Hand-over note after the visit to a maker of motion components

They supply builders of CNC routers and packaging machines, who lose work when a stepper stalls unnoticed. They want a closed-loop stepper kit for their catalogue: motor with encoder, separate drive, and leads. Volume is 20,000 kits a year.

**Motor**
- 12.5 N m holding torque, 200 full steps a turn, and 200 W at 1,000 rpm from 80 V AC. The encoder has 1,000 lines.
- It bolts to existing NEMA 34 plates: 86 mm frame, four holes on a 69.6 mm square, 73 mm pilot. The shaft is 14 mm across and ends 32 mm from the mounting face, with a 5 mm key.
- A belt pulls 220 N across the shaft, 20 mm from the mounting face. Couplings push or pull up to 60 N along it.
- No more than 200 mm behind the mounting face. A closed panel stands behind the motor, so the leads must run forwards, within 15 mm of one side of the frame.

**Drive**
- It hangs in a cabinet on two M4 screws, 139 mm apart, one above the other. Limits with plugs in: 170 mm high, 60 mm wide, 120 mm out from the panel.
- Drives stand in rows. Fitters must wire and set them in place, without a computer; service staff want a serial port.
- Supply is 20 to 80 V AC or 30 to 110 V DC. Controllers send step and direction pulses at 5 to 24 V.

**Both**
- Continuous running in dry, dusty workshops up to 40 °C. No splashing.
- The kit weighs no more than 7 kg, for their parcel rate.
- Works cost: 90 euros a kit.

The firm has casting, presses, machining, gear cutting, grinding, plastics and rubber moulding, extrusion, welding, coil winding, board assembly and finishing. The usual trade suppliers cover bearings, magnets, fasteners, electronics and connectors.

The designer's answer:

**What the belt and the load ask**

1. **Load cases.** Holding takes 12.5 N m; 200 W at 1,000 rpm takes 200/105 = 1.9 N m. The bearing centres lie 10.2 and 151.2 mm behind the mounting face, so the belt loads the front one with 220 × 171.2/141 = 267 N and the rear one with 47 N. Two shielded 6202 bearings, rated at about 7.7 kN, carry that easily.
2. **Shaft end.** The keyway leaves an 11 mm round core. Torsion there is 16 × 12,500/(π × 11³) = 48 MPa, and bending at the keyway's inner end about 21 MPa. Stainless 303 yields above 200 MPa. With the keyway's notch (factors 3 and 2.1 on the full 14 mm) both make 122 MPa, and 303 endures about 240.

**Torque inside an 86 mm square**

3. **Direct drive.** With a 3:1 gear, a 4.2 N m motor would do. But it would turn at 3,000 rpm, its full step would be 0.6° at the output, and an encoder on the motor would not see the gear's backlash. I drive directly. Fifty rotor teeth give 360/(4 × 50) = 1.8° a step.
4. **Stack length.** The stator stack is 123 mm long, round six cores of 17 mm. With 114 mm and cores of 15.5 mm the motor would reach 12.5 N m only with cold magnets and steel filling 98% of the stack; at 97% and warm it would give 11.5. At the rotor's rim 12.5 N m is 502 N, or 31 kPa over the six cores. Longer cores alone would not give a tenth more torque: at 18.7 mm they would need magnets of 1.5 T, well above N48SH. It would take a fourth magnet and eight cores of 14 mm, so 15.5 mm more stack and about 0.6 kg. That brings the motor to 200.5 mm, past its limit, and the kit to about 7 kg, so I don't go that far.
5. **Three magnets.** A 49 × 20.2 mm ring has 1,565 mm² of face. In grade N48SH, at its full 1.37 T, it feeds a core 17 mm long with at most 0.8 T at the rim; N38SH, with 1.24 T, would give 0.73 T. One magnet feeding cores three times as long would give 0.27 T. So there are three stacks, each a 3 mm magnet between two cores.
6. **One way round.** All magnets point north to the front, so one axial pulse magnetises them in the closed motor. Unlike poles of neighbouring stacks then face each other; 2.5 mm aluminium spacers limit the leak. The shaft is non-magnetic, since it would otherwise bridge the poles.

**Keeping a 0.1 mm gap open**

7. **A thick shaft.** I estimate that the magnets pull an off-centre rotor sideways by 14 kN per mm, still to be tested. Against a load spread along it (384EI/5L³) a 15 mm shaft resists with 13 kN/mm, less than that pull, and a 20 mm one with about 41. The cores sit on 20 mm. The belt then bows the shaft by about 0.006 mm, which the magnets' pull raises to about 0.009 mm. The fits allow 0.047 mm more (spigot 0.017, seat 0.010, bearing 0.020), so (0.047 + 0.006) × 1.5 = 0.08 mm in all.
8. **Few faces in the chain.** Each cap's bearing seat and its 49.99 mm spigot, which enters the 50 mm stator bore, are turned in one chucking. The bore is honed as a stack, and the rotor is ground on its own shaft. The rear bearing is bonded and locates the shaft; the front one slides under a 60 N wave washer.

**Copper and heat**

9. **Winding.** Each of eight poles carries 26 turns of 1.2 mm wire. Four coils make a phase: 104 turns of 0.294 m give 0.47 ohm. Both phases at 6 A lose 2 × 36 × 0.47 = 34 W cold. The stator is its own casing, so the heat leaves directly. A ring board joins the coils, and the motor lead plugs into it.

**Reading the shaft cheaply**

10. **Open encoder.** A housed encoder brings its own bearings and coupling. The cost aim rules it out, because this shaft already runs without end play. A film disc on a hub stops against a step of the shaft, and the reader's board lies on machined posts of the rear cap. These faces set the 0.4 mm gap, so nobody adjusts it.
11. **Leads forward.** A 6.5 mm lead bent at four diameters needs 26 mm, and there are 15. The jackets therefore end inside a hood on the rear cap, where only the thin cores turn, and the leads leave it straight forwards. Two jaws press the jackets onto a saddle; a slit grommet closes the opening.

**A drive on its edge**

12. **Stance.** Lying flat, the case would take 97 mm of panel width. On edge it takes 52. The plugs face the fitter; switches and serial socket look out of the top end. The cover's raised part stops 11 mm short of each end, so a driver reaches the mounting screws.
13. **Power stage.** 80 V AC peaks at 113 V. The bus capacitors are rated at 160 V and the MOSFETs at 200 V; a brake chopper acts from 130 V. Standing, a 50 mm capacitor would reach 56.6 mm above the base, with 22 mm of heat sink behind it. The three capacitors lie down.
14. **Cooling.** MOSFETs and rectifier are screwed to the extruded base, through access holes in the board. A 50 mm fan sits in a pocket of the fins.

**Making**

- **Laminations:** 4.92 million stator sheets a year call for a progressive die. M400-50A, 0.5 mm, with interlocks; a sheet pierced through there parts each stack from the next.
- **Caps:** die-cast A380, drafted, with machining stock only on working faces.
- **End insulators, encoder cover, outlet, saddle:** moulded PA6-GF30.
- **Slot liners:** PET extrusion, cut to 125.8 mm.
- **Shaft:** 303, turned, milled and ground. **Hub:** turned 6061. **Spacers:** stamped 5052.
- **Grommet:** pressed NBR.
- **Heat sink:** 6063 extrusion, sawn, milled and tapped. **Drive cover:** 5052, stamped and folded. Both are anodised.
- **Boards:** FR4, assembled in house.
- **Bought:** magnets, bearings, disc, reader, fan, semiconductors, connectors, coding pegs, moulded plugs, hot-surface sign, screws.

**Assembly and service**

1. Stack the stator, insert liners and insulators, wind, varnish and hone. Solder on the ring board.
2. Bond cores and magnets on the shaft, with spacers between the stacks, grind, and press on the bearings.
3. Join stator and rear cap, lower in the unmagnetised rotor, and add wave washer and front cap. Four M4 × 150 screws clamp everything. Magnetise, then press in the key.
4. Fit the code wheel and slide the reader over the disc. Plug in the leads; close cover and outlet. Stick the hot-surface sign into a flat of the stator.
5. Glue the coding pegs into the board's control and encoder headers, and cut the key of each one's plug at the same pole. Screw fan and board to the heat sink, plug in the fan, then fit the cover. Its toothed washers earth it.

Encoder and leads can be changed behind four cover screws and two outlet screws. The motor itself is not opened in the field, because the magnetised rotor would snap against the bore.

**Check against the brief**

- **12.5 N m:** not assured, to be tested. I estimate 13.7 if steel fills 98% of the stack, 6% less at 97%, and a further 2% less with warm magnets. This is the weakest point. At 97% and warm that is 13.7 × 0.94 × 0.98 = 12.6, only 1% above the need. That holds the cores at 0.8 T, but at 80 °C N48SH keeps about 1.27 T, so 0.75 T at most. If torque falls alike, 13.7 × 0.94 × 0.93 = 12.0 misses. Then a fourth magnet and eight cores of 13.5 mm, 196.5 mm long in all, must be worked out with their air gap; a warm sample must still prove it.
- **200 steps, 1,000 lines:** met.
- **200 W at 1,000 rpm:** to be tested. I expect about 2 N m, and only well above 48 V AC, where 68 V × 3 A leaves 4 W for losses.
- **NEMA 34 face, shaft and key:** met: 86 mm frame, 69.6 mm square, 73 mm pilot, 14 × 32 mm shaft, 5 mm key.
- **220 N across:** met for bearings and shaft end by the sums above; the air gap under the magnets' pull keeps 0.02 mm for bearing play and run-out, so closer fits must be worked out, and it is to be tested. **60 N along:** the rear bearing's bond is to be tested.
- **Motor length:** met, 185 of 200 mm. **Lead exit:** met, 12.7 of 15 mm beyond the frame.
- **Drive:** met, 151 × 52 × 107 mm with plugs, within 170 × 60 × 120; slots 139 mm apart.
- **Stall alarm, wiring and setting in place, serial port:** met in hardware; the processor's program is not part of this design, so alarm and settings stay open until it is written. The control and encoder plugs have six poles each and could be swapped by mistake. A peg therefore stands in each header's key way, at pole 2 for control and at pole 5 for the encoder, and only the plug whose key is cut there goes in.
- **Supply range and pulse inputs:** to be tested.
- **40 °C, continuous:** to be tested. The case should run about 40 K above still air, close to the encoder parts' 85 °C. Its 0.07 m² then shed about 28 W, but the warm copper loses 44 W: the mounting plate must take the rest, or the drive lower the current at rest. That must be worked out first. At 80 °C its metal burns a hand at a touch, so the motor carries a hot-surface sign, and its manual must call for a guard wherever a hand can reach it, open enough to let the heat out. The drive's fan faces the next drive in the row, so the manual must set drives at least 60 mm apart, centre to centre. That leaves 11 mm before the fan: π × 48 × 11 = 1,660 mm² round its mouth, against 1,330 mm² between its rim and hub.
- **Dust:** to be tested. The shaft has no seal, only the bearings' shields. If dust passes them, the front bearing must become a sealed 6202-2RS.
- **7 kg:** about 6.3 kg estimated, to be weighed.
- **90 euros:** not costed, which must be done before release. The open encoder, the stator as casing and the die-made parts serve it.
- **Open limits:** there is no brake and no safety stop; the machine's contactor cuts the supply. A router's vertical axis then drops, so its builder must size and fit a spring-applied brake on the screw, set by contactor, alarm and enable signal alike, and the kit's manual must demand it. The buyer has yet to answer whether that will do.

design.py (build123d, millimetres) builds the pieces and their assembly, and ends with product, the parts list, where each made piece names the folder of its shop programs. Its other words: bodies: what moves as one, the first standing still; joins: how the copies of a body hold; joints: a tree, each at 0 in the pose drawn; flexible: thin and springy; cables: drawn only; order: each copy with the way it comes from, and how far; show: about six seconds of the product at work; stands: false if it is held, hung or bolted down; mounted: what a wall, door or bench holds; in_place: wound, tied or threaded where it sits; yearly: how many are made in a year; spec: the ratings, loads, sizes and flows of such a product; drives: what moves each axis; tools: tool points with their payload; tolerances: datums, sizes and fits that matter, by piece. Part 1 of 3:

FILE: design.py
"""Closed-loop stepper kit: a NEMA 34 hybrid stepper motor of 12.5 N m with a 1,000-line encoder, and its drive."""
import math

from build123d import *


# ---------------------------------------------------------------- motor: X across, Y up, Z out of the flange
FRAME = 86  # NEMA 34
LEDGE, SHOULDER_R, RELIEF_R = 28.5, 4, 6  # the relieved corners that let the mounting bolts pass
MOUNT_SQUARE, MOUNT_D, MOUNT_CHAMFER = 69.6, 6.5, 0.3  # NEMA 34
PILOT_D, PILOT_H = 73, 1.6  # NEMA 34
DISH_D, DISH_FLOOR_D, SHAFT_HOLE_D = 53.5, 50.5, 19
FLANGE_T, FLANGE_R, FRONT_CAP_L = 10, 5, 18
REAR_CAP_L, END_COVER_L = 24, 20
TIE_AT, TIE_HOLE_D, TIE_L = (38, -24.5), 4.5, 150  # four times, a quarter turn apart
NOTCH_AT, NOTCH_W, NOTCH_DEPTH = (38.5, -24.5), 10, 4.5
LOBE_AT = (38, 24.5)  # the other lobe of each corner: interlocks and cover screws

# Castings
STOCK, OUTER_DRAFT, LONG_DRAFT, CORE_DRAFT = 0.5, 1.5, 1, 2.5
CAP_WALL, CAP_ROOM, CAP_ROOM_R = 3.5, 39, 4  # CAP_ROOM: from the axis to the flats of the eight-sided room
BOSS_D, BOSS_ROOT_D, BOSS_MOUTH_D = 51, 52.2, 42
SPIGOT_D, SPIGOT_L, SPIGOT_RUNOUT, LEAD_IN = 49.99, 2, 0.5, 0.4
FRONT_SEAT_D, REAR_SEAT_D = 35.01, 35.02  # for bearings 6202: the front one slides, the rear one is bonded
REAR_SEAT_DEPTH, SEAT_RELIEF_D, SEAT_RELIEF = 15.7, 27, 0.8
MOUNT_CORE_D, TIE_CORE_D, LIGHTENING_D = 5.8, 3.8, 4.8
TIE_THREAD_L, COVER_THREAD_L, OUTLET_THREAD_L = 15, 9, 8
REAR_HOLE_D, REAR_DISH_D = 17, 40
LIP_D, LIP_W, LIP_H, LIP_GAP = 76, 2, 1.5, 20
COVER_LUG, COVER_LUG_AT = (13.6, 5, 2.5), 39  # enters the encoder cover's notch, so that the cover fits one way only
OUTLET_SEAT = 42.2
SOCKET_WINDOW, SOCKET_WINDOW_AT = (9, 15.4, 1.5), 32.4  # the motor lead's socket looks through the floor
SADDLE_POCKET = (20, 8, 1)
POST_AT, POST_D, POST_H = (21, 21), 7, 2.5  # the two posts of the encoder board
REGISTER_D, REGISTER_H, REGISTER_L = 22, 3.7, 2.2  # the board is pushed against this boss, which centres its reader

# Laminations
SHEET_T, STATOR_SHEETS, CORE_SHEETS = 0.5, 246, 34
STACK_L, CORE_L = SHEET_T * STATOR_SHEETS, SHEET_T * CORE_SHEETS  # the die counts each stack to length within half a sheet
FLAT_W, FLAT_DEPTH, FLAT_RAMP = 32, 0.4, 1
SIGN_W, SIGN_H, SIGN_T = 28, 24, 0.2  # the hot-surface sign lies in one of these flats
BORE_D, AIR_GAP, GAP_STOCK = 50, 0.1, 0.05  # bore and rotor are stamped with stock, and honed and ground as bonded stacks
POLES, POLE_W, SHOE_BACK, YOKE, SLOT_MOUTH = 8, 9, 27.2, 37.5, 3.3
HAUNCH = 2  # at 45 degrees between shoe and pole: it leads the outer teeth's flux into the pole
POLE_TEETH, POLE_TOOTH_PITCH, POLE_GAP_W, POLE_GAP_DEPTH = 6, 6.9, 1.8, 1.2
ROTOR_D, ROTOR_BORE = BORE_D - 2 * AIR_GAP, 20
ROTOR_TEETH, ROTOR_GAP_W, ROTOR_GAP_DEPTH = 50, 1.9, 1.5
ROTOR_TOOTH_TURN = 360 / ROTOR_TEETH / 4  # the teeth stand a quarter pitch off the tab, so a sheet turned over stands half a pitch on
ROTOR_TAB_W, ROTOR_TAB_AT = 3.98, 8.7
TOOTH_FLANK = 0.35  # the gap between two teeth narrows toward its floor by this on each side
INTERLOCK_D, INTERLOCK_H, ROTOR_INTERLOCK_R = 2.5, 0.25, 16
STACKS, MAGNET_D, MAGNET_BORE, MAGNET_T = 3, 49, 20.2, 3
STACK_GAP, STACK_SPACER_D = 2.5, 28  # an aluminium spacer parts the unlike poles of neighbouring stacks, against leakage
ROTOR_ROOM = 0.8  # from the rear spigot to the shaft's collar; the 2.2 left in front take the scatter of the stacks
ROTOR_L = STACKS * (2 * CORE_L + MAGNET_T) + (STACKS - 1) * STACK_GAP

# Winding
LINER_T, LINER_PLAY, LINER_LIP, LINER_R, LINER_YOKE_R = 0.5, 0.05, 9, 0.3, 2.5
LINED = LINER_PLAY + LINER_T
PLATE_T, PLATE_FLATS, PLATE_BORE_FLATS, RIM_H, RIM_DRAFT, CHEEK_W = 1.4, 38.4, 26.3, 12, 0.5, 18
GROOVE_W, GROOVE_RIB, GROOVE_REACH = 1.4, 1, 0.1  # a groove holds each coil's end under its hole in the junction board
TAB_W, TAB_H, TAB_ANGLES = 4, 1.4, (0, 90, 225)  # three tabs centre that board and clock it
WIRE_D, ENAMEL, WIRE_PITCH, WIRE_BEND, WIRE_PLAY = 1.2, 0.025, 1.3, 2, 0.7
LAYER_TURNS, END_TURN = (6, 5, 5, 5, 5), 3.1  # copper fills a third of the slot: 0.47 ohm a phase, 34 W at 6 A in both
ROW_IN, LAYER_IN = SHOE_BACK + LINED + WIRE_PLAY, POLE_W / 2 + LINED + WIRE_PLAY
COIL_START = (LAYER_IN + WIRE_PITCH, ROW_IN)  # the first wire lies at the foot of the haunch
COIL_FINISH = (-LAYER_IN - (len(LAYER_TURNS) - 1) * WIRE_PITCH, ROW_IN + LAYER_TURNS[0] * WIRE_PITCH)
BOARD_T = 1.6
COIL_TAIL = RIM_H + BOARD_T + 1
RING_FLATS, RING_BORE, COIL_HOLE_D, TAB_PLAY = 38.2, 53, 1.6, 0.1
PHASE_SOCKET_AT, PHASE_SOCKET_TURN = 33.75, -90
PHASE_PITCH, PHASE_PEG, PHASE_SOCKET_H, PHASE_PLUG_H = 3, (7.5, 1.96), 9.9, 17.6  # Molex Micro-Fit 3.0

# Shaft
SHAFT_D, SHAFT_L, SHAFT_CHAMFER = 14, 32, 0.5
JOURNAL_D, STEP_D, STUB_D = 15.005, 10, 8  # 15 k5; the encoder's hub stops on the step
ROTOR_SEAT_D, ROTOR_KEYWAY_W, ROTOR_KEYWAY_AT = ROTOR_BORE - 0.03, 4, 8.5  # the cores are keyed and bonded on a ground seat
COLLAR_D, COLLAR_CHAMFER, UNDERCUT = 22, 1, (2.4, 1.2, 0.4)  # they stop on the collar
KEY_W, KEY_L, KEYWAY_W, KEYWAY_DEPTH, KEY_ANGLE = 5, 22, 4.97, 3, 10  # DIN 6885, 5 x 5 in a keyway P9
CENTRE_D, STUB_FLAT, STUB_FLAT_L, SET_SCREW_L = 3.5, 1, 8, 4
BEARING_BORE, BEARING_D, BEARING_W, INNER_RING_D = 14.995, 35, 11, 21.4  # 6202, whose bore of 15 is made up to 0.008 under
BALLS, BALL_D, BALL_CIRCLE_D, OUTER_RING_BORE, SHIELD_T = 8, 6, 25.2, 29, 0.6
WAVE_D, WAVE_BORE, WAVE_T, WAVE_ROOM, WAVE_FREE = 34.5, 28, 0.4, 1.2, 2.3  # 60 N on the front bearing

# Stations along the motor's axis
STATOR_FRONT = -FRONT_CAP_L
STATOR_REAR = STATOR_FRONT - STACK_L
MOTOR_MIDDLE = STATOR_FRONT - STACK_L / 2
ROTOR_REAR = STATOR_REAR + SPIGOT_L + ROTOR_ROOM
ROTOR_FRONT = ROTOR_REAR + ROTOR_L
FRONT_SEAT = -CAP_WALL
FRONT_BEARING, REAR_BEARING = FRONT_SEAT - WAVE_ROOM - BEARING_W, STATOR_REAR - REAR_SEAT_DEPTH  # their rear faces
REAR_SHOULDER = REAR_BEARING + BEARING_W
REAR_FACE = STATOR_REAR - REAR_CAP_L
JOURNAL_END, STUB_END = REAR_BEARING - 1, REAR_FACE - 16

# Encoder
ENCODER_BOARD = [(-27, 8), (27, 8), (27, 25), (22, 30), (-22, 30), (-27, 25)]
ENCODER_BOARD_Z = REAR_FACE - POST_H
DISC_D, DISC_BORE, DISC_T, DISC_RISE = 26, 10, 0.2, 3.5  # 1,000 lines on a circle of 22.4
HUB_D, HUB_BORE, HUB_L, HUB_SPIGOT_D, HUB_SPIGOT_L, HUB_SCREW_AT, EDGE_BREAK = 14, 8.02, 8, 9.96, 1.5, 4.5, 0.3
READER_SIZE, READER_Y, READER_SLOT, READER_THROAT = (16, 10, 8), 13, 1.7, 14
DISC_GAP = 0.4  # given by the rear cap, its bearing and the step on the shaft; the rotor has no end play
READER_PINS = [(x, 16) for x in (-5, -3, -1, 1, 3, 5)]
PH_PITCH, PH_PINS_Y = 2, 23.5  # JST PH
POST_HOLE_D, PIN_HOLE_D = 3.4, 0.75
DISC_Z = ENCODER_BOARD_Z - BOARD_T - DISC_RISE
STEP_END = DISC_Z - DISC_T / 2 + HUB_SPIGOT_L
COVER_WALL, COVER_FLANGE_T, COVER_INSET, COVER_DIAGONAL, COVER_NOTCH = 2, 2.5, 0.8, 40.2, (14, 12)

# Cable outlet: X across, Y to the rear, Z up
OUTLET_W, OUTLET_TOP_W, OUTLET_H, OUTLET_LEAN = 29, 23, 13.5, 1
OUTLET_L, OUTLET_WALL, OUTLET_LUG, OUTLET_LUG_D = 38, 2, (18.5, 15.5), 9
WINDOW_W, WINDOW_TOP_W, WINDOW_H = 19, 17, 10.5
GROMMET_FLANGE_T, GROMMET_RIB, GROMMET_SQUEEZE, GROMMET_HOLE_D, GROMMET_SLIT = 2.5, (2.5, 1.2), 1.2, 5.8, 0.4
JAW_W, JAW_T, JAW_PITCH, JAW_BITE = 22.6, 1.6, 5.2, 0.8  # two jaws in the outlet clamp the jackets on a saddle
SADDLE_H, SADDLE_PLAY, SADDLE_TOOTH, JACKET_END = 3.5, 0.1, (1.5, 0.4), 23
CABLE_D, CABLE_X, CABLE_H = 6.5, 4, 6
TIE_BAND_W, TIE_BAND_T, BUNDLE_AT = 4.5, 1, (-2, 53.5, -87)
PLUG_AT, PLUG_ANGLES, PLUG_L, THUMB_X = (-9, 68.5, -136), (13, 5, -28), 45, 12.5  # DE-15, screws 25 apart

# ---------------------------------------------------------------- drive
CASE_H, CASE_W, CASE_D = 151, 97, 52
BASE_Y, SINK_FLANGE_T, OUTER_FIN_T, SINK_EDGE_R = 30, 4, 2, 0.8
BASE_T, FIN_ROOT, FIN_TIP, FIN_R = 5, 1.8, 1.2, 0.5
FINS = (9.5, 16, 24, 32.5, 41, 49.5, 57.5, 64, 70.5, 77, 83.5, 89.5)
SLOT_Y, SLOT_W, SLOT_PITCH = 14.5, 5.5, 139
# From here on: X as above, Y up the case, Z from the base toward the cover
LID_T, LID_R, LID_H, LID_FOOT, LID_GAP = 1, 1, 29.5, 11, 0.2
LID_SCREWS = [(x, y) for x in (21, 80) for y in (3.5, CASE_H - 3.5)]
M3_CLEAR, TOOTHED_WASHER = 3.4, (6, 0.4)
SIGNAL_WINDOW, POWER_WINDOW = (55, 122.3, 6.2, 14.3), (22, 55.4, 6.2, 15.6)  # Y from, to; Z from, to
TOP_WINDOW = (10, 50, 6.4, 13.5)  # X from, to; Z from, to
LAMP_Y, LAMP_Z, LAMP_HOLE_D = 126, (9.2, 14.3), 3
SIGNAL_PITCH, POWER_PITCH = 3.81, 5.08  # Phoenix MC 1,5 and MSTB 2,5
CONTROL_Y, STATUS_Y, ENCODER_Y, POWER_Y = 109.2, 88.6, 67.8, 38.8
MOUTH_X, SIGNAL_PIN_BACK, POWER_PIN_BACK = CASE_W + 0.3, 8, 10  # the headers reach through the cover, so the plugs seat on them
CODE_AT, CODE_W, CODE_PLAY = 1.5 * SIGNAL_PITCH, 2, 0.3  # coding pegs in the headers' key ways: at pole 2 for control, at pole 5 for the encoder
SWITCH_X, SWITCH_PINS_Y, DIP_PITCH, DIP_ROWS, SWITCHES = 38.5, 135.1, 2.54, 7.62, 8
SERIAL_X, SERIAL_PINS_Y, XH_PITCH = 18.5, 129.3, 2.5  # JST XH

# Inside the drive
BOARD_BOX, BOARD_R, BOARD_LIFT = (5.5, 14, 95.5, 138.3), 1.5, 5
BOARD_TOP = BOARD_LIFT + BOARD_T
BOARD_SCREWS = [(12.75, 76), (92, 18.5), (80, 63), (86.5, 134), (12.75, 121)]
STANDOFF_D, STANDOFF_HOLE_D, STANDOFF_SPIGOT = 6, 4.4, 1.4
LEGS_X = (13, 26.5, 38.5, 52)  # four half bridges, each screwed down between two fins
LOW_PINS_Y, HIGH_PINS_Y, TAB_REACH, FET_PITCH, TAB_T = 36.2, 49.2, 16.7, 2.54, 2.7  # TO-220 full pack
TAB_SCREWS = [(x, y) for y in (LOW_PINS_Y - TAB_REACH, HIGH_PINS_Y + TAB_REACH) for x in LEGS_X]
BRIDGE_AT, BRIDGE_REACH, BRIDGE_PITCH, BRIDGE_T = (73, 19.5), 15.5, 5.08, 3.5  # GBU
ACCESS_D = 6.5
BUS_CAPS, BUS_CAP_D, BUS_CAP_L, BUS_CAP_PITCH, BUS_CAP_BEND = [(70.5, 79 + 18.5 * k) for k in range(3)], 18, 50, 7.5, 2.5
LAMP_PINS_X = (87.5, 90.04)
FAN_AT, FAN_SIZE, FAN_T, FAN_HOLES, FAN_SEAT, FAN_PLAY = (40.5, 59), 50, 10, 40, -9, 1
FAN_POCKET_X = (13, 67)
FAN_SOCKET_AT, FAN_PORT_AT, FAN_PORT_D = (41, 88.25), (41, 88.75), 11  # the socket hangs under the board, in a port of the base
FAN_BAY = (28, 8)  # one fin is cleared there, for the hand that holds the plug

# Where the two stand: on the floor, X runs along the drive's cover and Y back along the motor
FLOOR = Rot(0, 0, -90)
MOTOR_AT = (-120, -24)
EXTENSION_AT, EXTENSION_R = (-42, 100), 24
MOTOR = FLOOR * Pos(*MOTOR_AT, FRAME / 2) * Rot(90, 0, 0)
DRIVE_ON_SINK = Pos(0, BASE_Y, 0) * Rot(90, 0, 0)
DRIVE = FLOOR * DRIVE_ON_SINK

UP = (Align.CENTER, Align.CENTER, Align.MIN)


# ---------------------------------------------------------------- helpers
def turned(point, angle):
    c, s = math.cos(math.radians(angle)), math.sin(math.radians(angle))
    return (point[0] * c - point[1] * s, point[0] * s + point[1] * c, *point[2:])


def around(points, count):
    """The points, repeated evenly about the axis."""
    return [turned(p, 360 / count * k) for k in range(count) for p in points]


def row(count, pitch, middle=0):
    return [middle + (k - (count - 1) / 2) * pitch for k in range(count)]


def outline(corners, plane=Plane.XY):
    """A sketch from corners (x, y) or (x, y, radius)."""
    with BuildSketch(plane) as sketch:
        Polygon(*[c[:2] for c in corners], align=None)
        for radius in sorted({c[2] for c in corners if len(c) > 2 and c[2]}):
            spots = [Vector(*c[:2]) for c in corners if len(c) > 2 and c[2] == radius]
            fillet([v for v in sketch.vertices() if any((Vector(v) - s).length < 1e-5 for s in spots)], radius)
    return sketch.sketch


def prism(sketch, start, end, angle=0):
    """The sketch extruded from one height to another; it narrows on its way by the draft angle."""
    way = math.copysign(1, end - start)
    with BuildPart() as solid:
        extrude(Pos(0, 0, start) * sketch, amount=abs(end - start), dir=(0, 0, way))
        if angle:
            draft([f for f in solid.faces() if abs(f.normal_at().Z) < 0.5], Plane((0, 0, start), z_dir=(0, 0, way)), angle)
    return solid.part


def spun(profile):
    """A solid of revolution about Z from corners (radius, z)."""
    with BuildPart() as solid:
        revolve(outline(profile, Plane.XZ), Axis.Z)
    return solid.part


def block(x0, x1, y0, y1, z0, z1, mode=Mode.ADD):
    with Locations(((x0 + x1) / 2, (y0 + y1) / 2, (z0 + z1) / 2)):
        Box(abs(x1 - x0), abs(y1 - y0), abs(z1 - z0), mode=mode)


def rods(spots, d, z0, z1, mode=Mode.ADD):
    with Locations(*[(x, y, (z0 + z1) / 2) for x, y in spots]):
        Cylinder(d / 2, abs(z1 - z0), mode=mode)


def holes(spots, d, z0, z1):
    rods(spots, d, z0, z1, Mode.SUBTRACT)


def cored(spots, d, mouth, floor):
    """Holes left by the die's pins."""
    with Locations(*spots):
        add(spun([(0, mouth), (d / 2, mouth), (d / 2 - abs(floor - mouth) * math.tan(math.radians(CORE_DRAFT)), floor), (0, floor)]), mode=Mode.SUBTRACT)


def ring(d, bore, length):
    with BuildPart() as part:
        with BuildSketch():
            Circle(d / 2)
            Circle(bore / 2, mode=Mode.SUBTRACT)
        extrude(amount=length)
    return part.part


def octagon(flats, radius=0, diagonals=None):
    half = (diagonals or flats) * math.sqrt(2) - flats
    return around([(flats, -half, radius), (flats, half, radius)], 4)


def frame_corners(inset=0, flats=False):
    """The motor's section: a square with relieved corners, on the stator with a shallow flat on each side."""
    side, ledge, w = FRAME / 2 - inset, LEDGE - inset, FLAT_W / 2
    flat = [(side, -w - FLAT_RAMP), (side - FLAT_DEPTH, -w), (side - FLAT_DEPTH, w), (side, w + FLAT_RAMP)] if flats else []
    return around([(side, -ledge, SHOULDER_R - inset), *flat, (side, ledge, SHOULDER_R - inset), (ledge, ledge, RELIEF_R + inset)], 4)


TIES, LOBES = around([TIE_AT], 4), around([LOBE_AT], 4)
MOUNTS = around([(MOUNT_SQUARE / 2, MOUNT_SQUARE / 2)], 4)
POSTS = [(-POST_AT[0], POST_AT[1]), POST_AT]
ROTOR_INTERLOCKS = around([(ROTOR_INTERLOCK_R, 0)], 4)


# ---------------------------------------------------------------- motor: caps
def bearing_boss(face, root, way):
    """The cast boss round a bearing, from the room's floor (root) to past the stator's face; way points into the stator."""
    return spun([(0, root), (BOSS_ROOT_D / 2, root), (BOSS_D / 2, face + way * (SPIGOT_L + STOCK)), (0, face + way * (SPIGOT_L + STOCK))])


def bearing_core(d, face, seat, mouth, way):
    tip = face + way * (SPIGOT_L + STOCK)
    return spun([(0, tip), (BOSS_MOUTH_D / 2, tip), (BOSS_MOUTH_D / 2 - 0.4, mouth), (d / 2 - 0.35, mouth), (d / 2 - 0.85, seat + way * STOCK),
                 (SEAT_RELIEF_D / 2 + 0.1, seat + way * STOCK), (SEAT_RELIEF_D / 2, seat - way * SEAT_RELIEF), (0, seat - way * SEAT_RELIEF)])


def cap_cuts(d, face, seat, mouth, way):
    """What the lathe takes from a cap in one chucking: the stator's face, the spigot and the bearing seat."""
    tip, r, s = face + way * SPIGOT_L, SPIGOT_D / 2, d / 2
    return spun([(0, seat), (s, seat), (s, mouth - way * LEAD_IN), (s + LEAD_IN, mouth), (s + LEAD_IN, tip), (r - LEAD_IN, tip), (r, tip - way * LEAD_IN),
                 (r, face - way * SPIGOT_RUNOUT), (BOSS_ROOT_D / 2 + 1, face - way * SPIGOT_RUNOUT), (BOSS_ROOT_D / 2 + 1, face), (FRAME, face), (FRAME, tip + way * 2), (0, tip + way * 2)])


FRONT_MOUTH, REAR_MOUTH = FRONT_BEARING - 1, BEARING_W + 1 - REAR_SEAT_DEPTH


def front_cap_casting():
    back = -FRONT_CAP_L - STOCK
    with BuildPart() as cap:
        add(prism(outline(around([(FRAME / 2, FRAME / 2, FLANGE_R)], 4)), -FLANGE_T, STOCK, OUTER_DRAFT))
        add(prism(outline(frame_corners()), -FLANGE_T, back, OUTER_DRAFT))
        add(spun([(0, 0), (PILOT_D / 2 + STOCK + 0.1, 0), (PILOT_D / 2 + STOCK, PILOT_H), (0, PILOT_H)]))
        add(spun([(0, 0), (DISH_FLOOR_D / 2, 0), (DISH_D / 2, PILOT_H), (0, PILOT_H)]), mode=Mode.SUBTRACT)
        with BuildSketch(mode=Mode.PRIVATE) as notch:
            with Locations((NOTCH_AT[0] + NOTCH_W / 2, NOTCH_AT[1])):
                SlotCenterToCenter(NOTCH_W, NOTCH_W)
        with PolarLocations(0, 4):
            add(prism(notch.sketch, STOCK, -NOTCH_DEPTH, CORE_DRAFT), mode=Mode.SUBTRACT)
        add(prism(outline(octagon(CAP_ROOM, CAP_ROOM_R)), back, -CAP_WALL, CORE_DRAFT), mode=Mode.SUBTRACT)
        add(bearing_boss(-FRONT_CAP_L, -CAP_WALL, -1))
        fillet([e for e in cap.edges() if abs(e.bounding_box().min.Z + CAP_WALL) < 1e-4 and abs(e.bounding_box().max.Z + CAP_WALL) < 1e-4], 1.2)
        add(bearing_core(FRONT_SEAT_D, -FRONT_CAP_L, FRONT_SEAT, FRONT_MOUTH, -1), mode=Mode.SUBTRACT)
        cored([(0, 0)], SHAFT_HOLE_D + 0.2, FRONT_SEAT + SEAT_RELIEF, 0)
        cored(MOUNTS, MOUNT_CORE_D, STOCK, -FLANGE_T)
        cored(TIES, TIE_CORE_D, back, -NOTCH_DEPTH)
        cored(LOBES, LIGHTENING_D, back, -CAP_WALL)
    return cap.part


def make_front_cap():
    with BuildPart() as cap:
        add(front_cap_casting())
        add(spun([(PILOT_D / 2, 0), (FRAME, 0), (FRAME, PILOT_H), (PILOT_D / 2, PILOT_H)]), mode=Mode.SUBTRACT)
        add(cap_cuts(FRONT_SEAT_D, -FRONT_CAP_L, FRONT_SEAT, FRONT_MOUTH, -1), mode=Mode.SUBTRACT)
        with Locations(*MOUNTS):
            CounterSinkHole(MOUNT_D / 2, MOUNT_D / 2 + MOUNT_CHAMFER, FLANGE_T, 90)
        holes(TIES, TIE_HOLE_D, -NOTCH_DEPTH, -FRONT_CAP_L)
    return cap.part


def socket_window():
    with BuildSketch() as window:
        with Locations((-SOCKET_WINDOW_AT, 0)):
            RectangleRounded(*SOCKET_WINDOW)
    return prism(window.sketch, CAP_WALL - REAR_CAP_L + 1, -REAR_CAP_L, CORE_DRAFT)


def rear_cap_casting():
    """. z = 0 is the face on the stator."""
    floor, back = CAP_WALL - REAR_CAP_L, -REAR_CAP_L
    with BuildPart() as cap:
        add(prism(outline(frame_corners()), STOCK, back, LONG_DRAFT))
        add(prism(outline(octagon(CAP_ROOM, CAP_ROOM_R)), STOCK, floor, CORE_DRAFT - 0.5), mode=Mode.SUBTRACT)
        add(bearing_boss(0, floor, 1))
        fillet([e for e in cap.edges() if abs(e.bounding_box().min.Z - floor) < 1e-4 and abs(e.bounding_box().max.Z - floor) < 1e-4], 1.2)
        add(bearing_core(REAR_SEAT_D, 0, -REAR_SEAT_DEPTH, REAR_MOUTH, 1), mode=Mode.SUBTRACT)
        add(spun([(0, back), (REAR_DISH_D / 2 + 2, back), (REAR_DISH_D / 2, floor), (0, floor)]), mode=Mode.SUBTRACT)
        add(spun([(0, floor), (REGISTER_D / 2 + STOCK + 0.2, floor), (REGISTER_D / 2 + STOCK, back - REGISTER_H), (0, back - REGISTER_H)]))
        cored([(0, 0)], REAR_HOLE_D, -REAR_SEAT_DEPTH - SEAT_RELIEF, back - REGISTER_H)
        add(spun([(LIP_D / 2 - LIP_W - 0.2, back), (LIP_D / 2, back), (LIP_D / 2 - 0.2, back - LIP_H), (LIP_D / 2 - LIP_W, back - LIP_H)]))
        block(-LIP_D / 4, -FRAME, -LIP_GAP / 2, LIP_GAP / 2, back, back - LIP_H, Mode.SUBTRACT)
        add(socket_window(), mode=Mode.SUBTRACT)
        with BuildSketch(mode=Mode.PRIVATE) as lug:
            with Locations((0, COVER_LUG_AT)):
                RectangleRounded(*COVER_LUG[:2], 1)
        add(prism(lug.sketch, back, back - COVER_LUG[2], CORE_DRAFT))
        with Locations(*POSTS):
            add(spun([(0, back), (POST_D / 2 + 0.2, back), (POST_D / 2, back - POST_H - STOCK), (0, back - POST_H - STOCK)]))
        cored(TIES, LIGHTENING_D, back, -TIE_THREAD_L)
        cored(LOBES, LIGHTENING_D, STOCK, back + COVER_THREAD_L)
    return cap.part


OUTLET_SCREWS = [(side * OUTLET_LUG[0], OUTLET_LUG[1]) for side in (-1, 1)]


def make_rear_cap():
    with BuildPart() as cap:
        add(rear_cap_casting())
        add(cap_cuts(REAR_SEAT_D, 0, -REAR_SEAT_DEPTH, REAR_MOUTH, 1), mode=Mode.SUBTRACT)
        holes(POSTS, POST_D + 1, -REAR_CAP_L - POST_H, -REAR_CAP_L - POST_H - STOCK)
        with Locations((0, 0, -REAR_CAP_L - REGISTER_H)):
            add(ring(REAR_DISH_D, REGISTER_D, REGISTER_L), mode=Mode.SUBTRACT)
        block(-FRAME / 2, FRAME / 2, OUTLET_SEAT, FRAME, -REAR_CAP_L, 0, Mode.SUBTRACT)
        holes(TIES, 4, 0, -TIE_THREAD_L)
        holes(LOBES, 3, -REAR_CAP_L, COVER_THREAD_L - REAR_CAP_L)
        holes(POSTS, 3, -REAR_CAP_L - POST_H, CAP_WALL - REAR_CAP_L)
        with Locations(Pos(0, OUTLET_SEAT, 0) * Rot(-90, 0, 0)):
            holes(OUTLET_SCREWS, 3, 0, -OUTLET_THREAD_L)
        with BuildSketch(Plane.XZ.offset(-OUTLET_SEAT)):
            with Locations((0, -OUTLET_LUG[1])):
                SlotOverall(*SADDLE_POCKET[:2])
        extrude(amount=SADDLE_POCKET[2], mode=Mode.SUBTRACT)
    return cap.part


# ---------------------------------------------------------------- motor: stator
def slot_corners(inset=0, lip=None, radius=0, yoke_radius=0):
    """One winding slot, between the pole on +Y and the next one clockwise, from mouth to mouth; inset: off the iron."""
    half = 180 / POLES
    shoe, pole, yoke = SHOE_BACK + inset, POLE_W / 2 + inset, YOKE - inset
    tip = lip or shoe * math.tan(math.radians(half)) - SLOT_MOUTH / 2 / math.cos(math.radians(half))
    haunch = HAUNCH - inset * (2 - math.sqrt(2))
    side = [(tip, shoe, 0), (pole + haunch, shoe, radius), (pole, shoe + haunch, radius), (pole, yoke, radius)]
    return side + [(yoke * math.tan(math.radians(half)), yoke, yoke_radius)] + [turned((-x, y, r), -2 * half) for x, y, r in side[::-1]]


def slot_with_mouth(yoke_radius=0):
    mouth = [turned((x, BORE_D / 2 - 1.5), -180 / POLES) for x in (SLOT_MOUTH / 2, -SLOT_MOUTH / 2)]
    return slot_corners(yoke_radius=yoke_radius) + mouth


def tooth_gap(tip, depth, width):
    """The gap between two teeth on +X, from a little beyond their tips to its floor."""
    beyond, mouth, floor = tip - depth / 2, (width + TOOTH_FLANK) / 2, width / 2 - TOOTH_FLANK
    return [(beyond, -mouth), (tip + depth, -floor), (tip + depth, floor), (beyond, mouth)]


POLE_GAP, ROTOR_GAP = tooth_gap(BORE_D / 2, POLE_GAP_DEPTH, POLE_GAP_W), tooth_gap(ROTOR_D / 2, -ROTOR_GAP_DEPTH, ROTOR_GAP_W)
SHEET_TIES, SHEET_INTERLOCKS = ([(-x, y) for x, y in spots] for spots in (TIES, LOBES))  # a sheet lies with its pegs to the rear
POLE_GAPS = [360 / POLES * pole + a for pole in range(POLES) for a in row(POLE_TEETH - 1, POLE_TOOTH_PITCH)]


def interlocks(spots, pierced):
    """Half-sheared pegs, which press into the pits of the next lamination. The sheet that begins a stack is pierced there, and so parts it from the one before."""
    if not pierced:
        rods(spots, INTERLOCK_D, SHEET_T, SHEET_T + INTERLOCK_H)
    holes(spots, INTERLOCK_D, 0, SHEET_T if pierced else INTERLOCK_H)


def make_stator_lamination(pierced=False):
    with BuildPart() as sheet:
        with BuildSketch():
            add(outline(frame_corners(flats=True)))
            Circle(BORE_D / 2, mode=Mode.SUBTRACT)
            with PolarLocations(0, POLES):
                add(outline(slot_with_mouth()), mode=Mode.SUBTRACT)
            with Locations(*[Rot(0, 0, a) for a in POLE_GAPS]):
                add(outline(POLE_GAP), mode=Mode.SUBTRACT)
            with Locations(*SHEET_TIES):
                Circle(TIE_HOLE_D / 2, mode=Mode.SUBTRACT)
        extrude(amount=SHEET_T)
        interlocks(SHEET_INTERLOCKS, pierced)
    return sheet.part


def make_stator_end_sheet():
    return make_stator_lamination(pierced=True)


LINER_L = STACK_L + 2 * PLATE_T


def liner_section():
    outside = slot_corners(LINER_PLAY, LINER_LIP, LINER_R + LINER_T, LINER_YOKE_R + LINER_T)
    inside = slot_corners(LINED, LINER_LIP, LINER_R, LINER_YOKE_R)
    return outline(outside + inside[::-1])


def make_slot_liner():
    """A thin channel, which stands out of the stack through both end insulators."""
    with BuildPart() as liner:
        extrude(liner_section(), amount=LINER_L / 2, both=True)
    return liner.part


TAIL_START, TAIL_FINISH = ((-x, y) for x, y in (COIL_START, COIL_FINISH))  # as the rear insulator and the junction board see them
CHEEK_FACE, RIM_FACE = SHOE_BACK + LINED, YOKE - LINED


def bar(x0, x1, y0, y1, radius=0):
    return outline([(x0, y0, radius), (x1, y0, radius), (x1, y1, radius), (x0, y1, radius)])


def make_end_insulator():
    """. z = 0 lies on the stack's end; rim and cheeks keep the end turns in and carry the junction board."""
    with BuildPart() as insulator:
        with BuildSketch():
            add(outline(octagon(PLATE_FLATS, CAP_ROOM_R)))
            add(outline(octagon(PLATE_BORE_FLATS)), mode=Mode.SUBTRACT)
            with PolarLocations(0, POLES):
                add(outline(slot_with_mouth(LINER_YOKE_R + LINER_T)), mode=Mode.SUBTRACT)
        extrude(amount=PLATE_T)
        with BuildSketch(mode=Mode.PRIVATE) as rim:
            add(outline(octagon(PLATE_FLATS, CAP_ROOM_R)))
            add(outline(octagon(RIM_FACE, LINER_YOKE_R)), mode=Mode.SUBTRACT)
        add(prism(rim.sketch, PLATE_T, RIM_H, RIM_DRAFT))
        with PolarLocations(0, POLES):
            add(prism(bar(-CHEEK_W / 2, CHEEK_W / 2, PLATE_BORE_FLATS, CHEEK_FACE), PLATE_T, RIM_H, RIM_DRAFT))
            for (x, y), root in ((TAIL_START, CHEEK_FACE - 0.5), (TAIL_FINISH, RIM_FACE + 0.5)):
                for side in (-1, 1):
                    rib = bar(x + side * GROOVE_W / 2, x + side * (GROOVE_W / 2 + GROOVE_RIB), root, y + math.copysign(GROOVE_REACH, root - y))
                    add(prism(rib, PLATE_T, RIM_H, RIM_DRAFT))
        with Locations(*[Rot(0, 0, a) for a in TAB_ANGLES]):
            add(prism(bar(-TAB_W / 2, TAB_W / 2, PLATE_BORE_FLATS + TAB_PLAY, CHEEK_FACE - TAB_PLAY), RIM_H, RIM_H + TAB_H, 5))
    return insulator.part


def winding():
    """The wire's way round a pole, as steps (straight length, then a right angle's radius, and the rise along the pole). It crosses over in front."""
    along, across, tail = STACK_L + 2 * (END_TURN - WIRE_BEND), 2 * (LAYER_IN - WIRE_BEND), COIL_TAIL - END_TURN + WIRE_BEND
    steps = []
    for layer, turns in enumerate(LAYER_TURNS):
        radius, rise = WIRE_BEND + layer * WIRE_PITCH, (-1) ** layer * WIRE_PITCH
        for turn in range(turns):
            climb, early = (WIRE_PITCH, 0) if layer > 0 and turn == 0 else (0, rise / 4)  # the first turn of a layer climbs out of the one below
            steps += [(along + climb + tail * (not steps), radius - climb, early), (across + (COIL_START[0] - LAYER_IN) * (not steps), radius, rise - early), (along, radius, 0), (across, radius, 0)]
    return steps[:-2] + [(along + tail, 0, 0)]


def make_coil():
    """26 turns of enamelled wire in five layers round the pole on +Y. The round wire is drawn six-sided, in faceted bends."""
    here, heading, facets = Vector(*COIL_START, -STACK_L / 2 - COIL_TAIL), Vector(0, 0, 1), 6
    stations = [Plane(here, x_dir=(0, 1, 0), z_dir=heading)]
    for length, radius, rise in winding():
        here += heading * length
        stations.append(Plane(here, x_dir=(0, 1, 0), z_dir=heading))
        for _ in range(facets * (radius > 0)):
            half_turn = -45 / facets
            heading = heading.rotate(Axis.Y, half_turn)
            here += heading * 2 * radius * math.sin(math.radians(45 / facets)) + Vector(0, rise / facets, 0)
            heading = heading.rotate(Axis.Y, half_turn)
            stations.append(Plane(here, x_dir=(0, 1, 0), z_dir=heading))
    with BuildSketch() as wire:
        RegularPolygon(WIRE_D / 2 + ENAMEL, 6, major_radius=False, rotation=45)
    with BuildPart() as coil:
        loft([station * wire.face() for station in stations], ruled=True, clean=False)
    return coil.part


COIL_ENDS = around([turned(tail, PHASE_SOCKET_TURN) for tail in (TAIL_START, TAIL_FINISH)], POLES)  # from the socket's pole on
PHASE_PINS = [(x, 0) for x in row(4, PHASE_PITCH)]  # A-, A+, B-, B+
PHASE_PEGS = [(side * PHASE_PEG[0], PHASE_PEG[1]) for side in (-1, 1)]


def junction_outline():
    with BuildSketch() as sketch:
        add(outline(octagon(RING_FLATS, CAP_ROOM_R)))
        Circle(RING_BORE / 2, mode=Mode.SUBTRACT)
        with Locations(*[Rot(0, 0, a) for a in TAB_ANGLES]):
            add(bar(-TAB_W / 2 - 0.3, TAB_W / 2 + 0.3, RING_BORE / 2 - 2, CHEEK_FACE, 0.5), mode=Mode.SUBTRACT)
    return sketch.sketch


def make_junction_board():
    """Joins the coils into two phases. Its top looks to the rear."""
    with BuildPart() as board:
        extrude(junction_outline(), amount=BOARD_T)
        holes(COIL_ENDS, COIL_HOLE_D, 0, BOARD_T)
        with Locations(Rot(0, 0, PHASE_SOCKET_TURN) * Pos(0, PHASE_SOCKET_AT, 0)):
            holes(PHASE_PINS, 1.02, 0, BOARD_T)
            holes(PHASE_PEGS, 1.27, 0, BOARD_T)
    return board.part


def phase_silos():
    """The plug's four contact housings; the chamfers of the first one key it."""
    with BuildSketch() as silos:
        with Locations(*PHASE_PINS):
            Rectangle(2.6, 2.6)
        chamfer(silos.vertices().group_by(Axis.Y)[-1].sort_by(Axis.X)[:2], 0.7)
    return prism(silos.sketch, 2.5, PHASE_SOCKET_H)


def make_phase_socket():
    with BuildPart() as socket:
        block(-8.2, 8.2, -1.9, 2.6, 0, 2)
        block(-6.4, 6.4, -1.9, 2.45, 0, PHASE_SOCKET_H)
        block(-0.7, 0.7, -3.3, -1.9, 7, PHASE_SOCKET_H)  # the catch
        add(phase_silos(), mode=Mode.SUBTRACT)
        rods(PHASE_PINS, 0.8, 0, -2 * BOARD_T)
        rods(PHASE_PEGS, 1.2, 0, -BOARD_T - 1)
    return socket.part


def make_phase_plug():
    with BuildPart() as plug:
        add(phase_silos())
        block(-6.4, 6.4, -1.9, 2.45, PHASE_SOCKET_H, PHASE_PLUG_H)
        block(-1.7, 1.7, -3.4, -1.9, 11, 12.5)
        block(-1.7, 1.7, -4.4, -3.4, 6, PHASE_PLUG_H - 1)
    return plug.part


# ---------------------------------------------------------------- motor: rotor
def shaft_profile():
    """Corners (radius, z) from the output end to the encoder stub."""
    d, j, s, k, t, e, c = SHAFT_D / 2, JOURNAL_D / 2, ROTOR_SEAT_D / 2, COLLAR_D / 2, STEP_D / 2, STUB_D / 2, SHAFT_CHAMFER
    width, floor, depth = UNDERCUT
    return [(d - c, SHAFT_L), (d, SHAFT_L - c), (d, PILOT_H + c), (j, PILOT_H), (j, FRONT_BEARING), (s - c, FRONT_BEARING), (s, FRONT_BEARING - c),
            (s, ROTOR_REAR + width), (s - depth, ROTOR_REAR + floor), (s - depth, ROTOR_REAR), (k, ROTOR_REAR), (k, REAR_SHOULDER + COLLAR_CHAMFER), (k - COLLAR_CHAMFER, REAR_SHOULDER),
            (j, REAR_SHOULDER), (j, JOURNAL_END + c), (j - c, JOURNAL_END), (t, JOURNAL_END), (t, STEP_END), (e, STEP_END), (e, STUB_END + c), (e - c, STUB_END)]


def make_shaft():
    centre = CENTRE_D / 2 / math.tan(math.radians(30))
    with BuildPart() as shaft:
        add(spun([(0, SHAFT_L - centre), (CENTRE_D / 2, SHAFT_L), *shaft_profile(), (CENTRE_D / 2, STUB_END), (0, STUB_END + centre)]))
        with BuildSketch(Plane.XZ.offset(KEYWAY_DEPTH - SHAFT_D / 2)):
            with Locations((0, SHAFT_L)):
                SlotCenterToCenter(2 * KEY_L, KEYWAY_W, rotation=90)
        extrude(amount=-KEY_W, mode=Mode.SUBTRACT)
        with BuildSketch(Plane.XZ.offset(-ROTOR_KEYWAY_AT)):  # for the cores' tabs
            with Locations((0, (FRONT_BEARING + ROTOR_REAR) / 2)):
                SlotCenterToCenter(FRONT_BEARING - ROTOR_REAR, ROTOR_KEYWAY_W, rotation=90)
        extrude(amount=-KEY_W, mode=Mode.SUBTRACT)
        block(-STUB_D, STUB_D, STUB_D / 2 - STUB_FLAT, STUB_D, STUB_END, STUB_END + STUB_FLAT_L, Mode.SUBTRACT)  # for the set screw
    return shaft.part


def make_key():
    with BuildPart() as key:
        Box(KEY_W, KEY_W, KEY_L, align=(Align.CENTER, Align.MIN, Align.MAX))
        chamfer(key.edges().filter_by(Axis.Z), 0.25)
    return key.part


def make_rotor_lamination(pierced=False):
    with BuildPart() as sheet:
        with BuildSketch():
            Circle(ROTOR_D / 2)
            Circle(ROTOR_BORE / 2, mode=Mode.SUBTRACT)
            add(bar(-ROTOR_TAB_W / 2, ROTOR_TAB_W / 2, ROTOR_TAB_AT, ROTOR_BORE / 2 + 1))
            with PolarLocations(0, ROTOR_TEETH, ROTOR_TOOTH_TURN):
                add(outline(ROTOR_GAP), mode=Mode.SUBTRACT)
        extrude(amount=SHEET_T)
        interlocks(ROTOR_INTERLOCKS, pierced)
    return sheet.part


def make_rotor_end_sheet():
    return make_rotor_lamination(pierced=True)


def make_ring_magnet():
    return ring(MAGNET_D, MAGNET_BORE, MAGNET_T)


def make_stack_spacer():
    return ring(STACK_SPACER_D, MAGNET_BORE, STACK_GAP)


def make_inner_ring():
    """With its balls."""
    with BuildPart() as part:
        add(ring(INNER_RING_D, BEARING_BORE, BEARING_W))
        with Locations((0, 0, BEARING_W / 2)):
            with PolarLocations(BALL_CIRCLE_D / 2, BALLS):
                Sphere(BALL_D / 2)
    return part.part


def make_outer_ring():
    """With its two shields."""
    with BuildPart() as part:
        add(ring(BEARING_D, INNER_RING_D + 0.2, BEARING_W))
        chamfer(part.edges().filter_by(GeomType.CIRCLE).group_by(SortBy.RADIUS)[-1], 0.3)
        holes([(0, 0)], OUTER_RING_BORE, SHIELD_T, BEARING_W - SHIELD_T)
        with Locations((0, 0, BEARING_W / 2)):
            Torus(BALL_CIRCLE_D / 2, BALL_D / 2 + 0.03, mode=Mode.SUBTRACT)
    return part.part


def make_wave_washer():
    """Three waves, drawn at their free height: the bearing presses them down into their room."""
    steps, rise = 24, (WAVE_FREE - WAVE_T) / 2
    with BuildPart() as washer:
        for half in (0, 180):
            sections = []
            for k in range(steps + 1):
                a = half + 180 * k / steps
                z = WAVE_ROOM / 2 + rise * math.cos(math.radians(3 * a))
                sections.append(Rot(0, 0, a) * outline([(WAVE_BORE / 2, z - WAVE_T / 2), (WAVE_D / 2, z - WAVE_T / 2), (WAVE_D / 2, z + WAVE_T / 2), (WAVE_BORE / 2, z + WAVE_T / 2)], Plane.XZ))
            loft(sections)
    return washer.part


# ---------------------------------------------------------------- motor: encoder
def make_encoder_hub():
    """z = 0 is the shoulder that carries the disc."""
    a, b, s, c = HUB_BORE / 2, HUB_D / 2, HUB_SPIGOT_D / 2, EDGE_BREAK
    with BuildPart() as hub:
        add(spun([(a + c, HUB_SPIGOT_L), (s - c, HUB_SPIGOT_L), (s, HUB_SPIGOT_L - c), (s, 0), (b, 0), (b, c - HUB_L), (b - c, -HUB_L), (a + c, -HUB_L), (a, c - HUB_L), (a, HUB_SPIGOT_L - c)]))
        with Locations(Pos(0, 0, -HUB_SCREW_AT) * Rot(-90, 0, 0)):
            holes([(0, 0)], 3, 0, HUB_D)
    return hub.part


def make_code_disc():
    return ring(DISC_D, DISC_BORE, DISC_T)


PH_PINS = [(x, PH_PINS_Y) for x in row(6, PH_PITCH)]


def encoder_outline():
    with BuildSketch() as sketch:
        add(outline([(*corner, 1) for corner in ENCODER_BOARD]))
        Circle(REGISTER_D / 2, mode=Mode.SUBTRACT)
    return sketch.sketch


def make_encoder_board():
    with BuildPart() as board:
        extrude(encoder_outline(), amount=BOARD_T)
        holes(POSTS, POST_HOLE_D, 0, BOARD_T)
        holes(READER_PINS + PH_PINS, PIN_HOLE_D, 0, BOARD_T)
    return board.part


def make_optical_reader():
    (w, d, h), slot = READER_SIZE, DISC_RISE - DISC_T / 2 - DISC_GAP
    with BuildPart() as reader:
        block(-w / 2, w / 2, READER_Y - d / 2, READER_Y + d / 2, 0, h)
        block(-w, w, 0, READER_THROAT, slot, slot + READER_SLOT, Mode.SUBTRACT)
        rods(READER_PINS, 0.5, 0, -BOARD_T - 0.8)
    return reader.part


def make_encoder_socket():
    with BuildPart() as socket:
        block(-7, 7, -1.35, 6.25, 0, 4.8)
        block(-6.3, 6.3, 1.2, 7, 0.6, 4.2, Mode.SUBTRACT)
        block(-4, 4, 1.2, 7, 4, 5, Mode.SUBTRACT)  # the key way
        rods([(x, 0) for x in row(6, PH_PITCH)], 0.5, 0, -BOARD_T - 0.8)
    return socket.part


def make_encoder_plug():
    with BuildPart() as plug:
        block(-6.3, 6.3, 1.2, 8, 0.6, 4.2)
        block(-3.9, 3.9, 1.2, 8, 4, 4.8)
        block(-6.9, 6.9, 6.3, 8, 0.6, 4.8)
    return plug.part


def end_cover_room():
    return prism(outline(octagon(FRAME / 2 - COVER_INSET - COVER_WALL, 2, COVER_DIAGONAL - COVER_WALL)), 0, COVER_WALL - END_COVER_L, LONG_DRAFT)


def end_cover_notch(reach):
    w, h = COVER_NOTCH
    with BuildPart() as notch:
        extrude(outline([(-w / 2 - 0.6, 0), (-w / 2, -h, 1.5), (w / 2, -h, 1.5), (w / 2 + 0.6, 0)], Plane.XZ.offset(-38)), amount=reach - 38, dir=(0, 1, 0))
    return notch.part


def make_encoder_cover():
    with BuildPart() as cover:
        add(prism(outline(frame_corners(COVER_INSET)), 0, -COVER_FLANGE_T, LONG_DRAFT))
        add(prism(outline(octagon(FRAME / 2 - COVER_INSET, 4, COVER_DIAGONAL)), 0, -END_COVER_L, LONG_DRAFT))
        fillet(cover.edges().group_by(Axis.Z)[0], 2.5)
        room = end_cover_room()
        add(room.fillet(0.8, room.edges().group_by(Axis.Z)[0]), mode=Mode.SUBTRACT)
        add(end_cover_notch(FRAME), mode=Mode.SUBTRACT)
        holes(LOBES, M3_CLEAR, 0, -COVER_FLANGE_T)
    return cover.part


# ---------------------------------------------------------------- motor: outlet and leads
def hood(inset):
    """The outlet's outer shape, or with an inset its room."""
    with BuildPart() as solid:
        for z in (0, OUTLET_H - inset):
            f = z / OUTLET_H
            with BuildSketch(Plane.XY.offset(z)):
                with Locations((0, OUTLET_L / 2)):
                    Rectangle(OUTLET_W + f * (OUTLET_TOP_W - OUTLET_W) - 2 * inset, OUTLET_L - 2 * f * OUTLET_LEAN - 2 * inset)
        loft(ruled=True)
        fillet([e for e in solid.edges() if e.center().Z > 1], 0.5 if inset else 1)
    return solid.part


def outlet_window(y0, y1):
    with BuildPart() as window:
        extrude(outline([(-WINDOW_W / 2, 0), (WINDOW_W / 2, 0), (WINDOW_TOP_W / 2, WINDOW_H, 2), (-WINDOW_TOP_W / 2, WINDOW_H, 2)], Plane.XZ.offset(-y0)), amount=y1 - y0, dir=(0, 1, 0))
    return window.part


GROMMET_NECK = OUTLET_WALL + OUTLET_LEAN
GROMMET_BACK = GROMMET_NECK + GROMMET_FLANGE_T


def jackets(y0, y1, rise=0, d=CABLE_D):
    with BuildPart() as both:
        with Locations(Rot(90, 0, 0)):
            rods([(x, CABLE_H + rise) for x in (-CABLE_X, CABLE_X)], d, -y0, -y1)
    return both.part

def make_cable_outlet():
    reach, thick = GROMMET_RIB
    with BuildPart() as outlet:
        add(hood(0))
        with BuildSketch(mode=Mode.PRIVATE) as lugs:
            with Locations((0, OUTLET_LUG[1])):
                SlotCenterToCenter(2 * OUTLET_LUG[0], OUTLET_LUG_D)
        add(prism(lugs.sketch, 0, COVER_FLANGE_T, LONG_DRAFT))
        add(hood(OUTLET_WALL), mode=Mode.SUBTRACT)
        add(outlet_window(-1, GROMMET_NECK), mode=Mode.SUBTRACT)
        for side in (-1, 1):  # ribs behind the grommet
            x0, x1, top = OUTLET_W / 2 - OUTLET_WALL, OUTLET_TOP_W / 2 - OUTLET_WALL + 0.5, OUTLET_H - OUTLET_WALL
            for z, inner, outer, more in ((0, x0 - reach, x0 + 1, 0), (top + 0.5, x1 - reach + 0.8, x1 + 0.5, 0.12)):
                with BuildSketch(Plane.XY.offset(z)):
                    with Locations((side * (inner + outer) / 2, GROMMET_BACK + 0.15 + thick / 2)):
                        Rectangle(outer - inner, thick + 2 * more)
            loft(ruled=True)
        for y in row(2, JAW_PITCH, OUTLET_LUG[1]):
            jaw = prism(bar(-JAW_W / 2, JAW_W / 2, y - JAW_T / 2, y + JAW_T / 2), OUTLET_H - OUTLET_WALL + 0.5, CABLE_H, LONG_DRAFT)
            add(jaw - jackets(y - JAW_T, y + JAW_T, -JAW_BITE))
        holes(OUTLET_SCREWS, M3_CLEAR, 0, COVER_FLANGE_T)
    return outlet.part


def make_grommet():
    """Drawn free: it opens at its slits to go on the finished leads; the outlet presses it down on the rear cap, and slits and holes close."""
    top = OUTLET_H - OUTLET_WALL
    foot, head = OUTLET_W / 2 - OUTLET_WALL, OUTLET_W / 2 - OUTLET_WALL - (OUTLET_W - OUTLET_TOP_W) / 2 * top / OUTLET_H
    with BuildPart() as grommet:
        add(outlet_window(OUTLET_LEAN / 2, GROMMET_NECK))
        block(-WINDOW_W / 2, WINDOW_W / 2, OUTLET_LEAN / 2, GROMMET_NECK, -GROMMET_SQUEEZE, 0)
        flange = [(-foot, -GROMMET_SQUEEZE, 0.5), (foot, -GROMMET_SQUEEZE, 0.5), (foot, 0), (head, top, 0.5), (-head, top, 0.5), (-foot, 0)]
        extrude(outline(flange, Plane.XZ.offset(-GROMMET_NECK)), amount=GROMMET_FLANGE_T, dir=(0, 1, 0))
        add(jackets(0, GROMMET_BACK, d=GROMMET_HOLE_D), mode=Mode.SUBTRACT)
        for side in (-1, 1):
            block(side * CABLE_X, side * OUTLET_W, 0, GROMMET_BACK, CABLE_H - GROMMET_SLIT / 2, CABLE_H + GROMMET_SLIT / 2, Mode.SUBTRACT)
    return grommet.part


def make_cord_saddle():
    """Lies in the rear cap's pocket, which takes a pull on the leads; its tooth bites between the outlet's jaws."""
    (length, width, depth), (tooth, bite) = SADDLE_POCKET, SADDLE_TOOTH
    with BuildPart() as saddle:
        with BuildSketch(mode=Mode.PRIVATE) as foot:
            SlotOverall(length - 2 * SADDLE_PLAY, width - 2 * SADDLE_PLAY)
        add(prism(foot.sketch, -depth, SADDLE_H, LONG_DRAFT))
        for y0, y1, rise in ((-width, -tooth / 2, 0), (-tooth / 2, tooth / 2, bite), (tooth / 2, width, 0)):
            add(jackets(y0, y1, rise), mode=Mode.SUBTRACT)
    return saddle.part


def make_warning_sign():
    """Printed film; z = 0 is its glued face."""
    return prism(outline([(-SIGN_W / 2, -SIGN_H / 2, 2), (SIGN_W / 2, -SIGN_H / 2, 2), (0, SIGN_H / 2, 2)]), 0, SIGN_T)


def make_cable_tie():
    with BuildPart() as tie:
        with BuildSketch():
            RectangleRounded(2 * (CABLE_D + TIE_BAND_T), 2 * (CABLE_D + TIE_BAND_T), CABLE_D / 2 + TIE_BAND_T)
            RectangleRounded(2 * CABLE_D, 2 * CABLE_D, CABLE_D / 2, mode=Mode.SUBTRACT)
        extrude(amount=TIE_BAND_W / 2, both=True)
        block(-CABLE_D - 0.2, -CABLE_D - 4.5, -4.5, 1.5, -3.2, 3.2)  # its head
    return tie.part


def make_dsub_body():
    """The moulded hood of a DE-15 plug; z = 0 is the face of its collar."""
    with BuildPart() as plug:
        with BuildSketch():
            RectangleRounded(33.5, 14.5, 2.5)
        extrude(amount=-3)
        for z, w, t in ((-3, 19, 12.5), (-28, 18, 12.5), (-36, 12, 10.5)):
            with BuildSketch(Plane.XY.offset(z)):
                RectangleRounded(w, t, 2)
        loft(ruled=True)
        with BuildSketch(Plane.XY.offset(-3)):
            SlotCenterToCenter(2 * THUMB_X - 1.5, 9)
        extrude(amount=-18)
        with BuildSketch(Plane.XY.offset(-7)):
            RectangleRounded(12, 13.7, 1)
        extrude(amount=-12)
        rods([(0, 0)], 8, -36, -PLUG_L)
        for k in range(3):
            rods([(0, 0)], 10.4 - 0.6 * k, -37 - 2.8 * k, -38.8 - 2.8 * k)
        holes([(-THUMB_X, 0), (THUMB_X, 0)], 3, 0, -21)
    return plug.part


DSUB_PINS = [(x + shift, y) for y, shift in ((2, 0.57), (0, -0.57), (-2, 0.57)) for x in row(5, 2.29)]


def make_dsub_shell():
    with BuildPart() as shell:
        extrude(outline([(-8.9, 4.2, 2.5), (-7.5, -4.2, 2.5), (7.5, -4.2, 2.5), (8.9, 4.2, 2.5)]), amount=6)
        extrude(outline([(-8.3, 3.7, 2), (-7.1, -3.7, 2), (7.1, -3.7, 2), (8.3, 3.7, 2)], Plane.XY.offset(0.6)), amount=6, mode=Mode.SUBTRACT)
        rods(DSUB_PINS, 0.8, 0.6, 5.4)
    return shell.part


def make_thumb_screw():
    with BuildPart() as screw:
        rods([(0, 0)], 2.8, 3, -21)
        rods([(0, 0)], 4, -21, -24)
        with BuildSketch(Plane.XY.offset(-24)):
            Circle(3.2)
            with PolarLocations(3.3, 16):
                Circle(0.4, mode=Mode.SUBTRACT)
        extrude(amount=-16)
        block(-4, 4, -0.5, 0.5, -38.8, -41, Mode.SUBTRACT)
    return screw.part


def make_dsub_socket():
    """The extension lead's DE-15 socket, with its two nuts."""
    with BuildPart() as socket:
        add(make_dsub_body())
        rods([(-THUMB_X, 0), (THUMB_X, 0)], 3, -5, -21)
        extrude(outline([(-8.2, 3.6, 2), (-7, -3.6, 2), (7, -3.6, 2), (8.2, 3.6, 2)]), amount=6)
        holes([(-x, y) for x, y in DSUB_PINS], 1, 1, 6)
        with BuildSketch():
            with Locations((-THUMB_X, 0), (THUMB_X, 0)):
                RegularPolygon(2.4, 6, major_radius=False)
                Circle(1.4, mode=Mode.SUBTRACT)
        extrude(amount=5)
    return socket.part


def make_ferrule(collar=3.2, tube=1.5):
    """DIN 46228."""
    with BuildPart() as ferrule:
        add(spun([(0, 0), (collar / 2, 0), (collar / 2, 5), (tube / 2, 6), (tube / 2, 14), (0, 14)]))
    return ferrule.part


def make_signal_ferrule():
    return make_ferrule(2.2, 1.1)


# ---------------------------------------------------------------- screws
def pan_screw(d, length):
    """ISO 7045, cross recess."""
    head, high = {3: (5.6, 2.4), 4: (8, 3.1)}[d]
    with BuildPart() as screw:
        with BuildSketch(Plane.XZ):
            with BuildLine():
                Polyline((0.29 * head, high), (0, high), (0, -length), (0.38 * d, -length), (d / 2, 0.12 * d - length), (d / 2, 0), (head / 2, 0), (head / 2, 0.42 * high))
                ThreePointArc((head / 2, 0.42 * high), (0.43 * head, 0.78 * high), (0.29 * head, high))
            make_face()
        revolve(axis=Axis.Z)
        for plane in (Plane.XZ, Plane.YZ):
            extrude(outline([(-0.27 * head, high), (-0.07 * head, 0.3 * high), (0.07 * head, 0.3 * high), (0.27 * head, high)], plane), amount=0.12 * d, both=True, mode=Mode.SUBTRACT)
    return screw.part


def make_cover_screw():
    """M3 x 6 with a captive toothed washer, which cuts through the cover's anodising and bonds it to the heat sink."""
    d, t = TOOTHED_WASHER
    with BuildPart() as screw:
        with Locations((0, 0, t)):
            add(pan_screw(3, 6))
        with BuildSketch():
            Circle(d / 2)
            with PolarLocations(d / 2, 8):
                Rectangle(1.6, 0.9, mode=Mode.SUBTRACT)
        extrude(amount=t)
    return screw.part


def make_set_screw():
    """ISO 4026, M3 x 4."""
    with BuildPart() as screw:
        add(spun([(0, 0), (1.5, 0), (1.5, 0.36 - SET_SCREW_L), (1.15, -SET_SCREW_L), (0, -SET_SCREW_L)]))
        with BuildSketch():
            RegularPolygon(0.75, 6, major_radius=False)
        extrude(amount=-1.5, mode=Mode.SUBTRACT)
    return screw.part
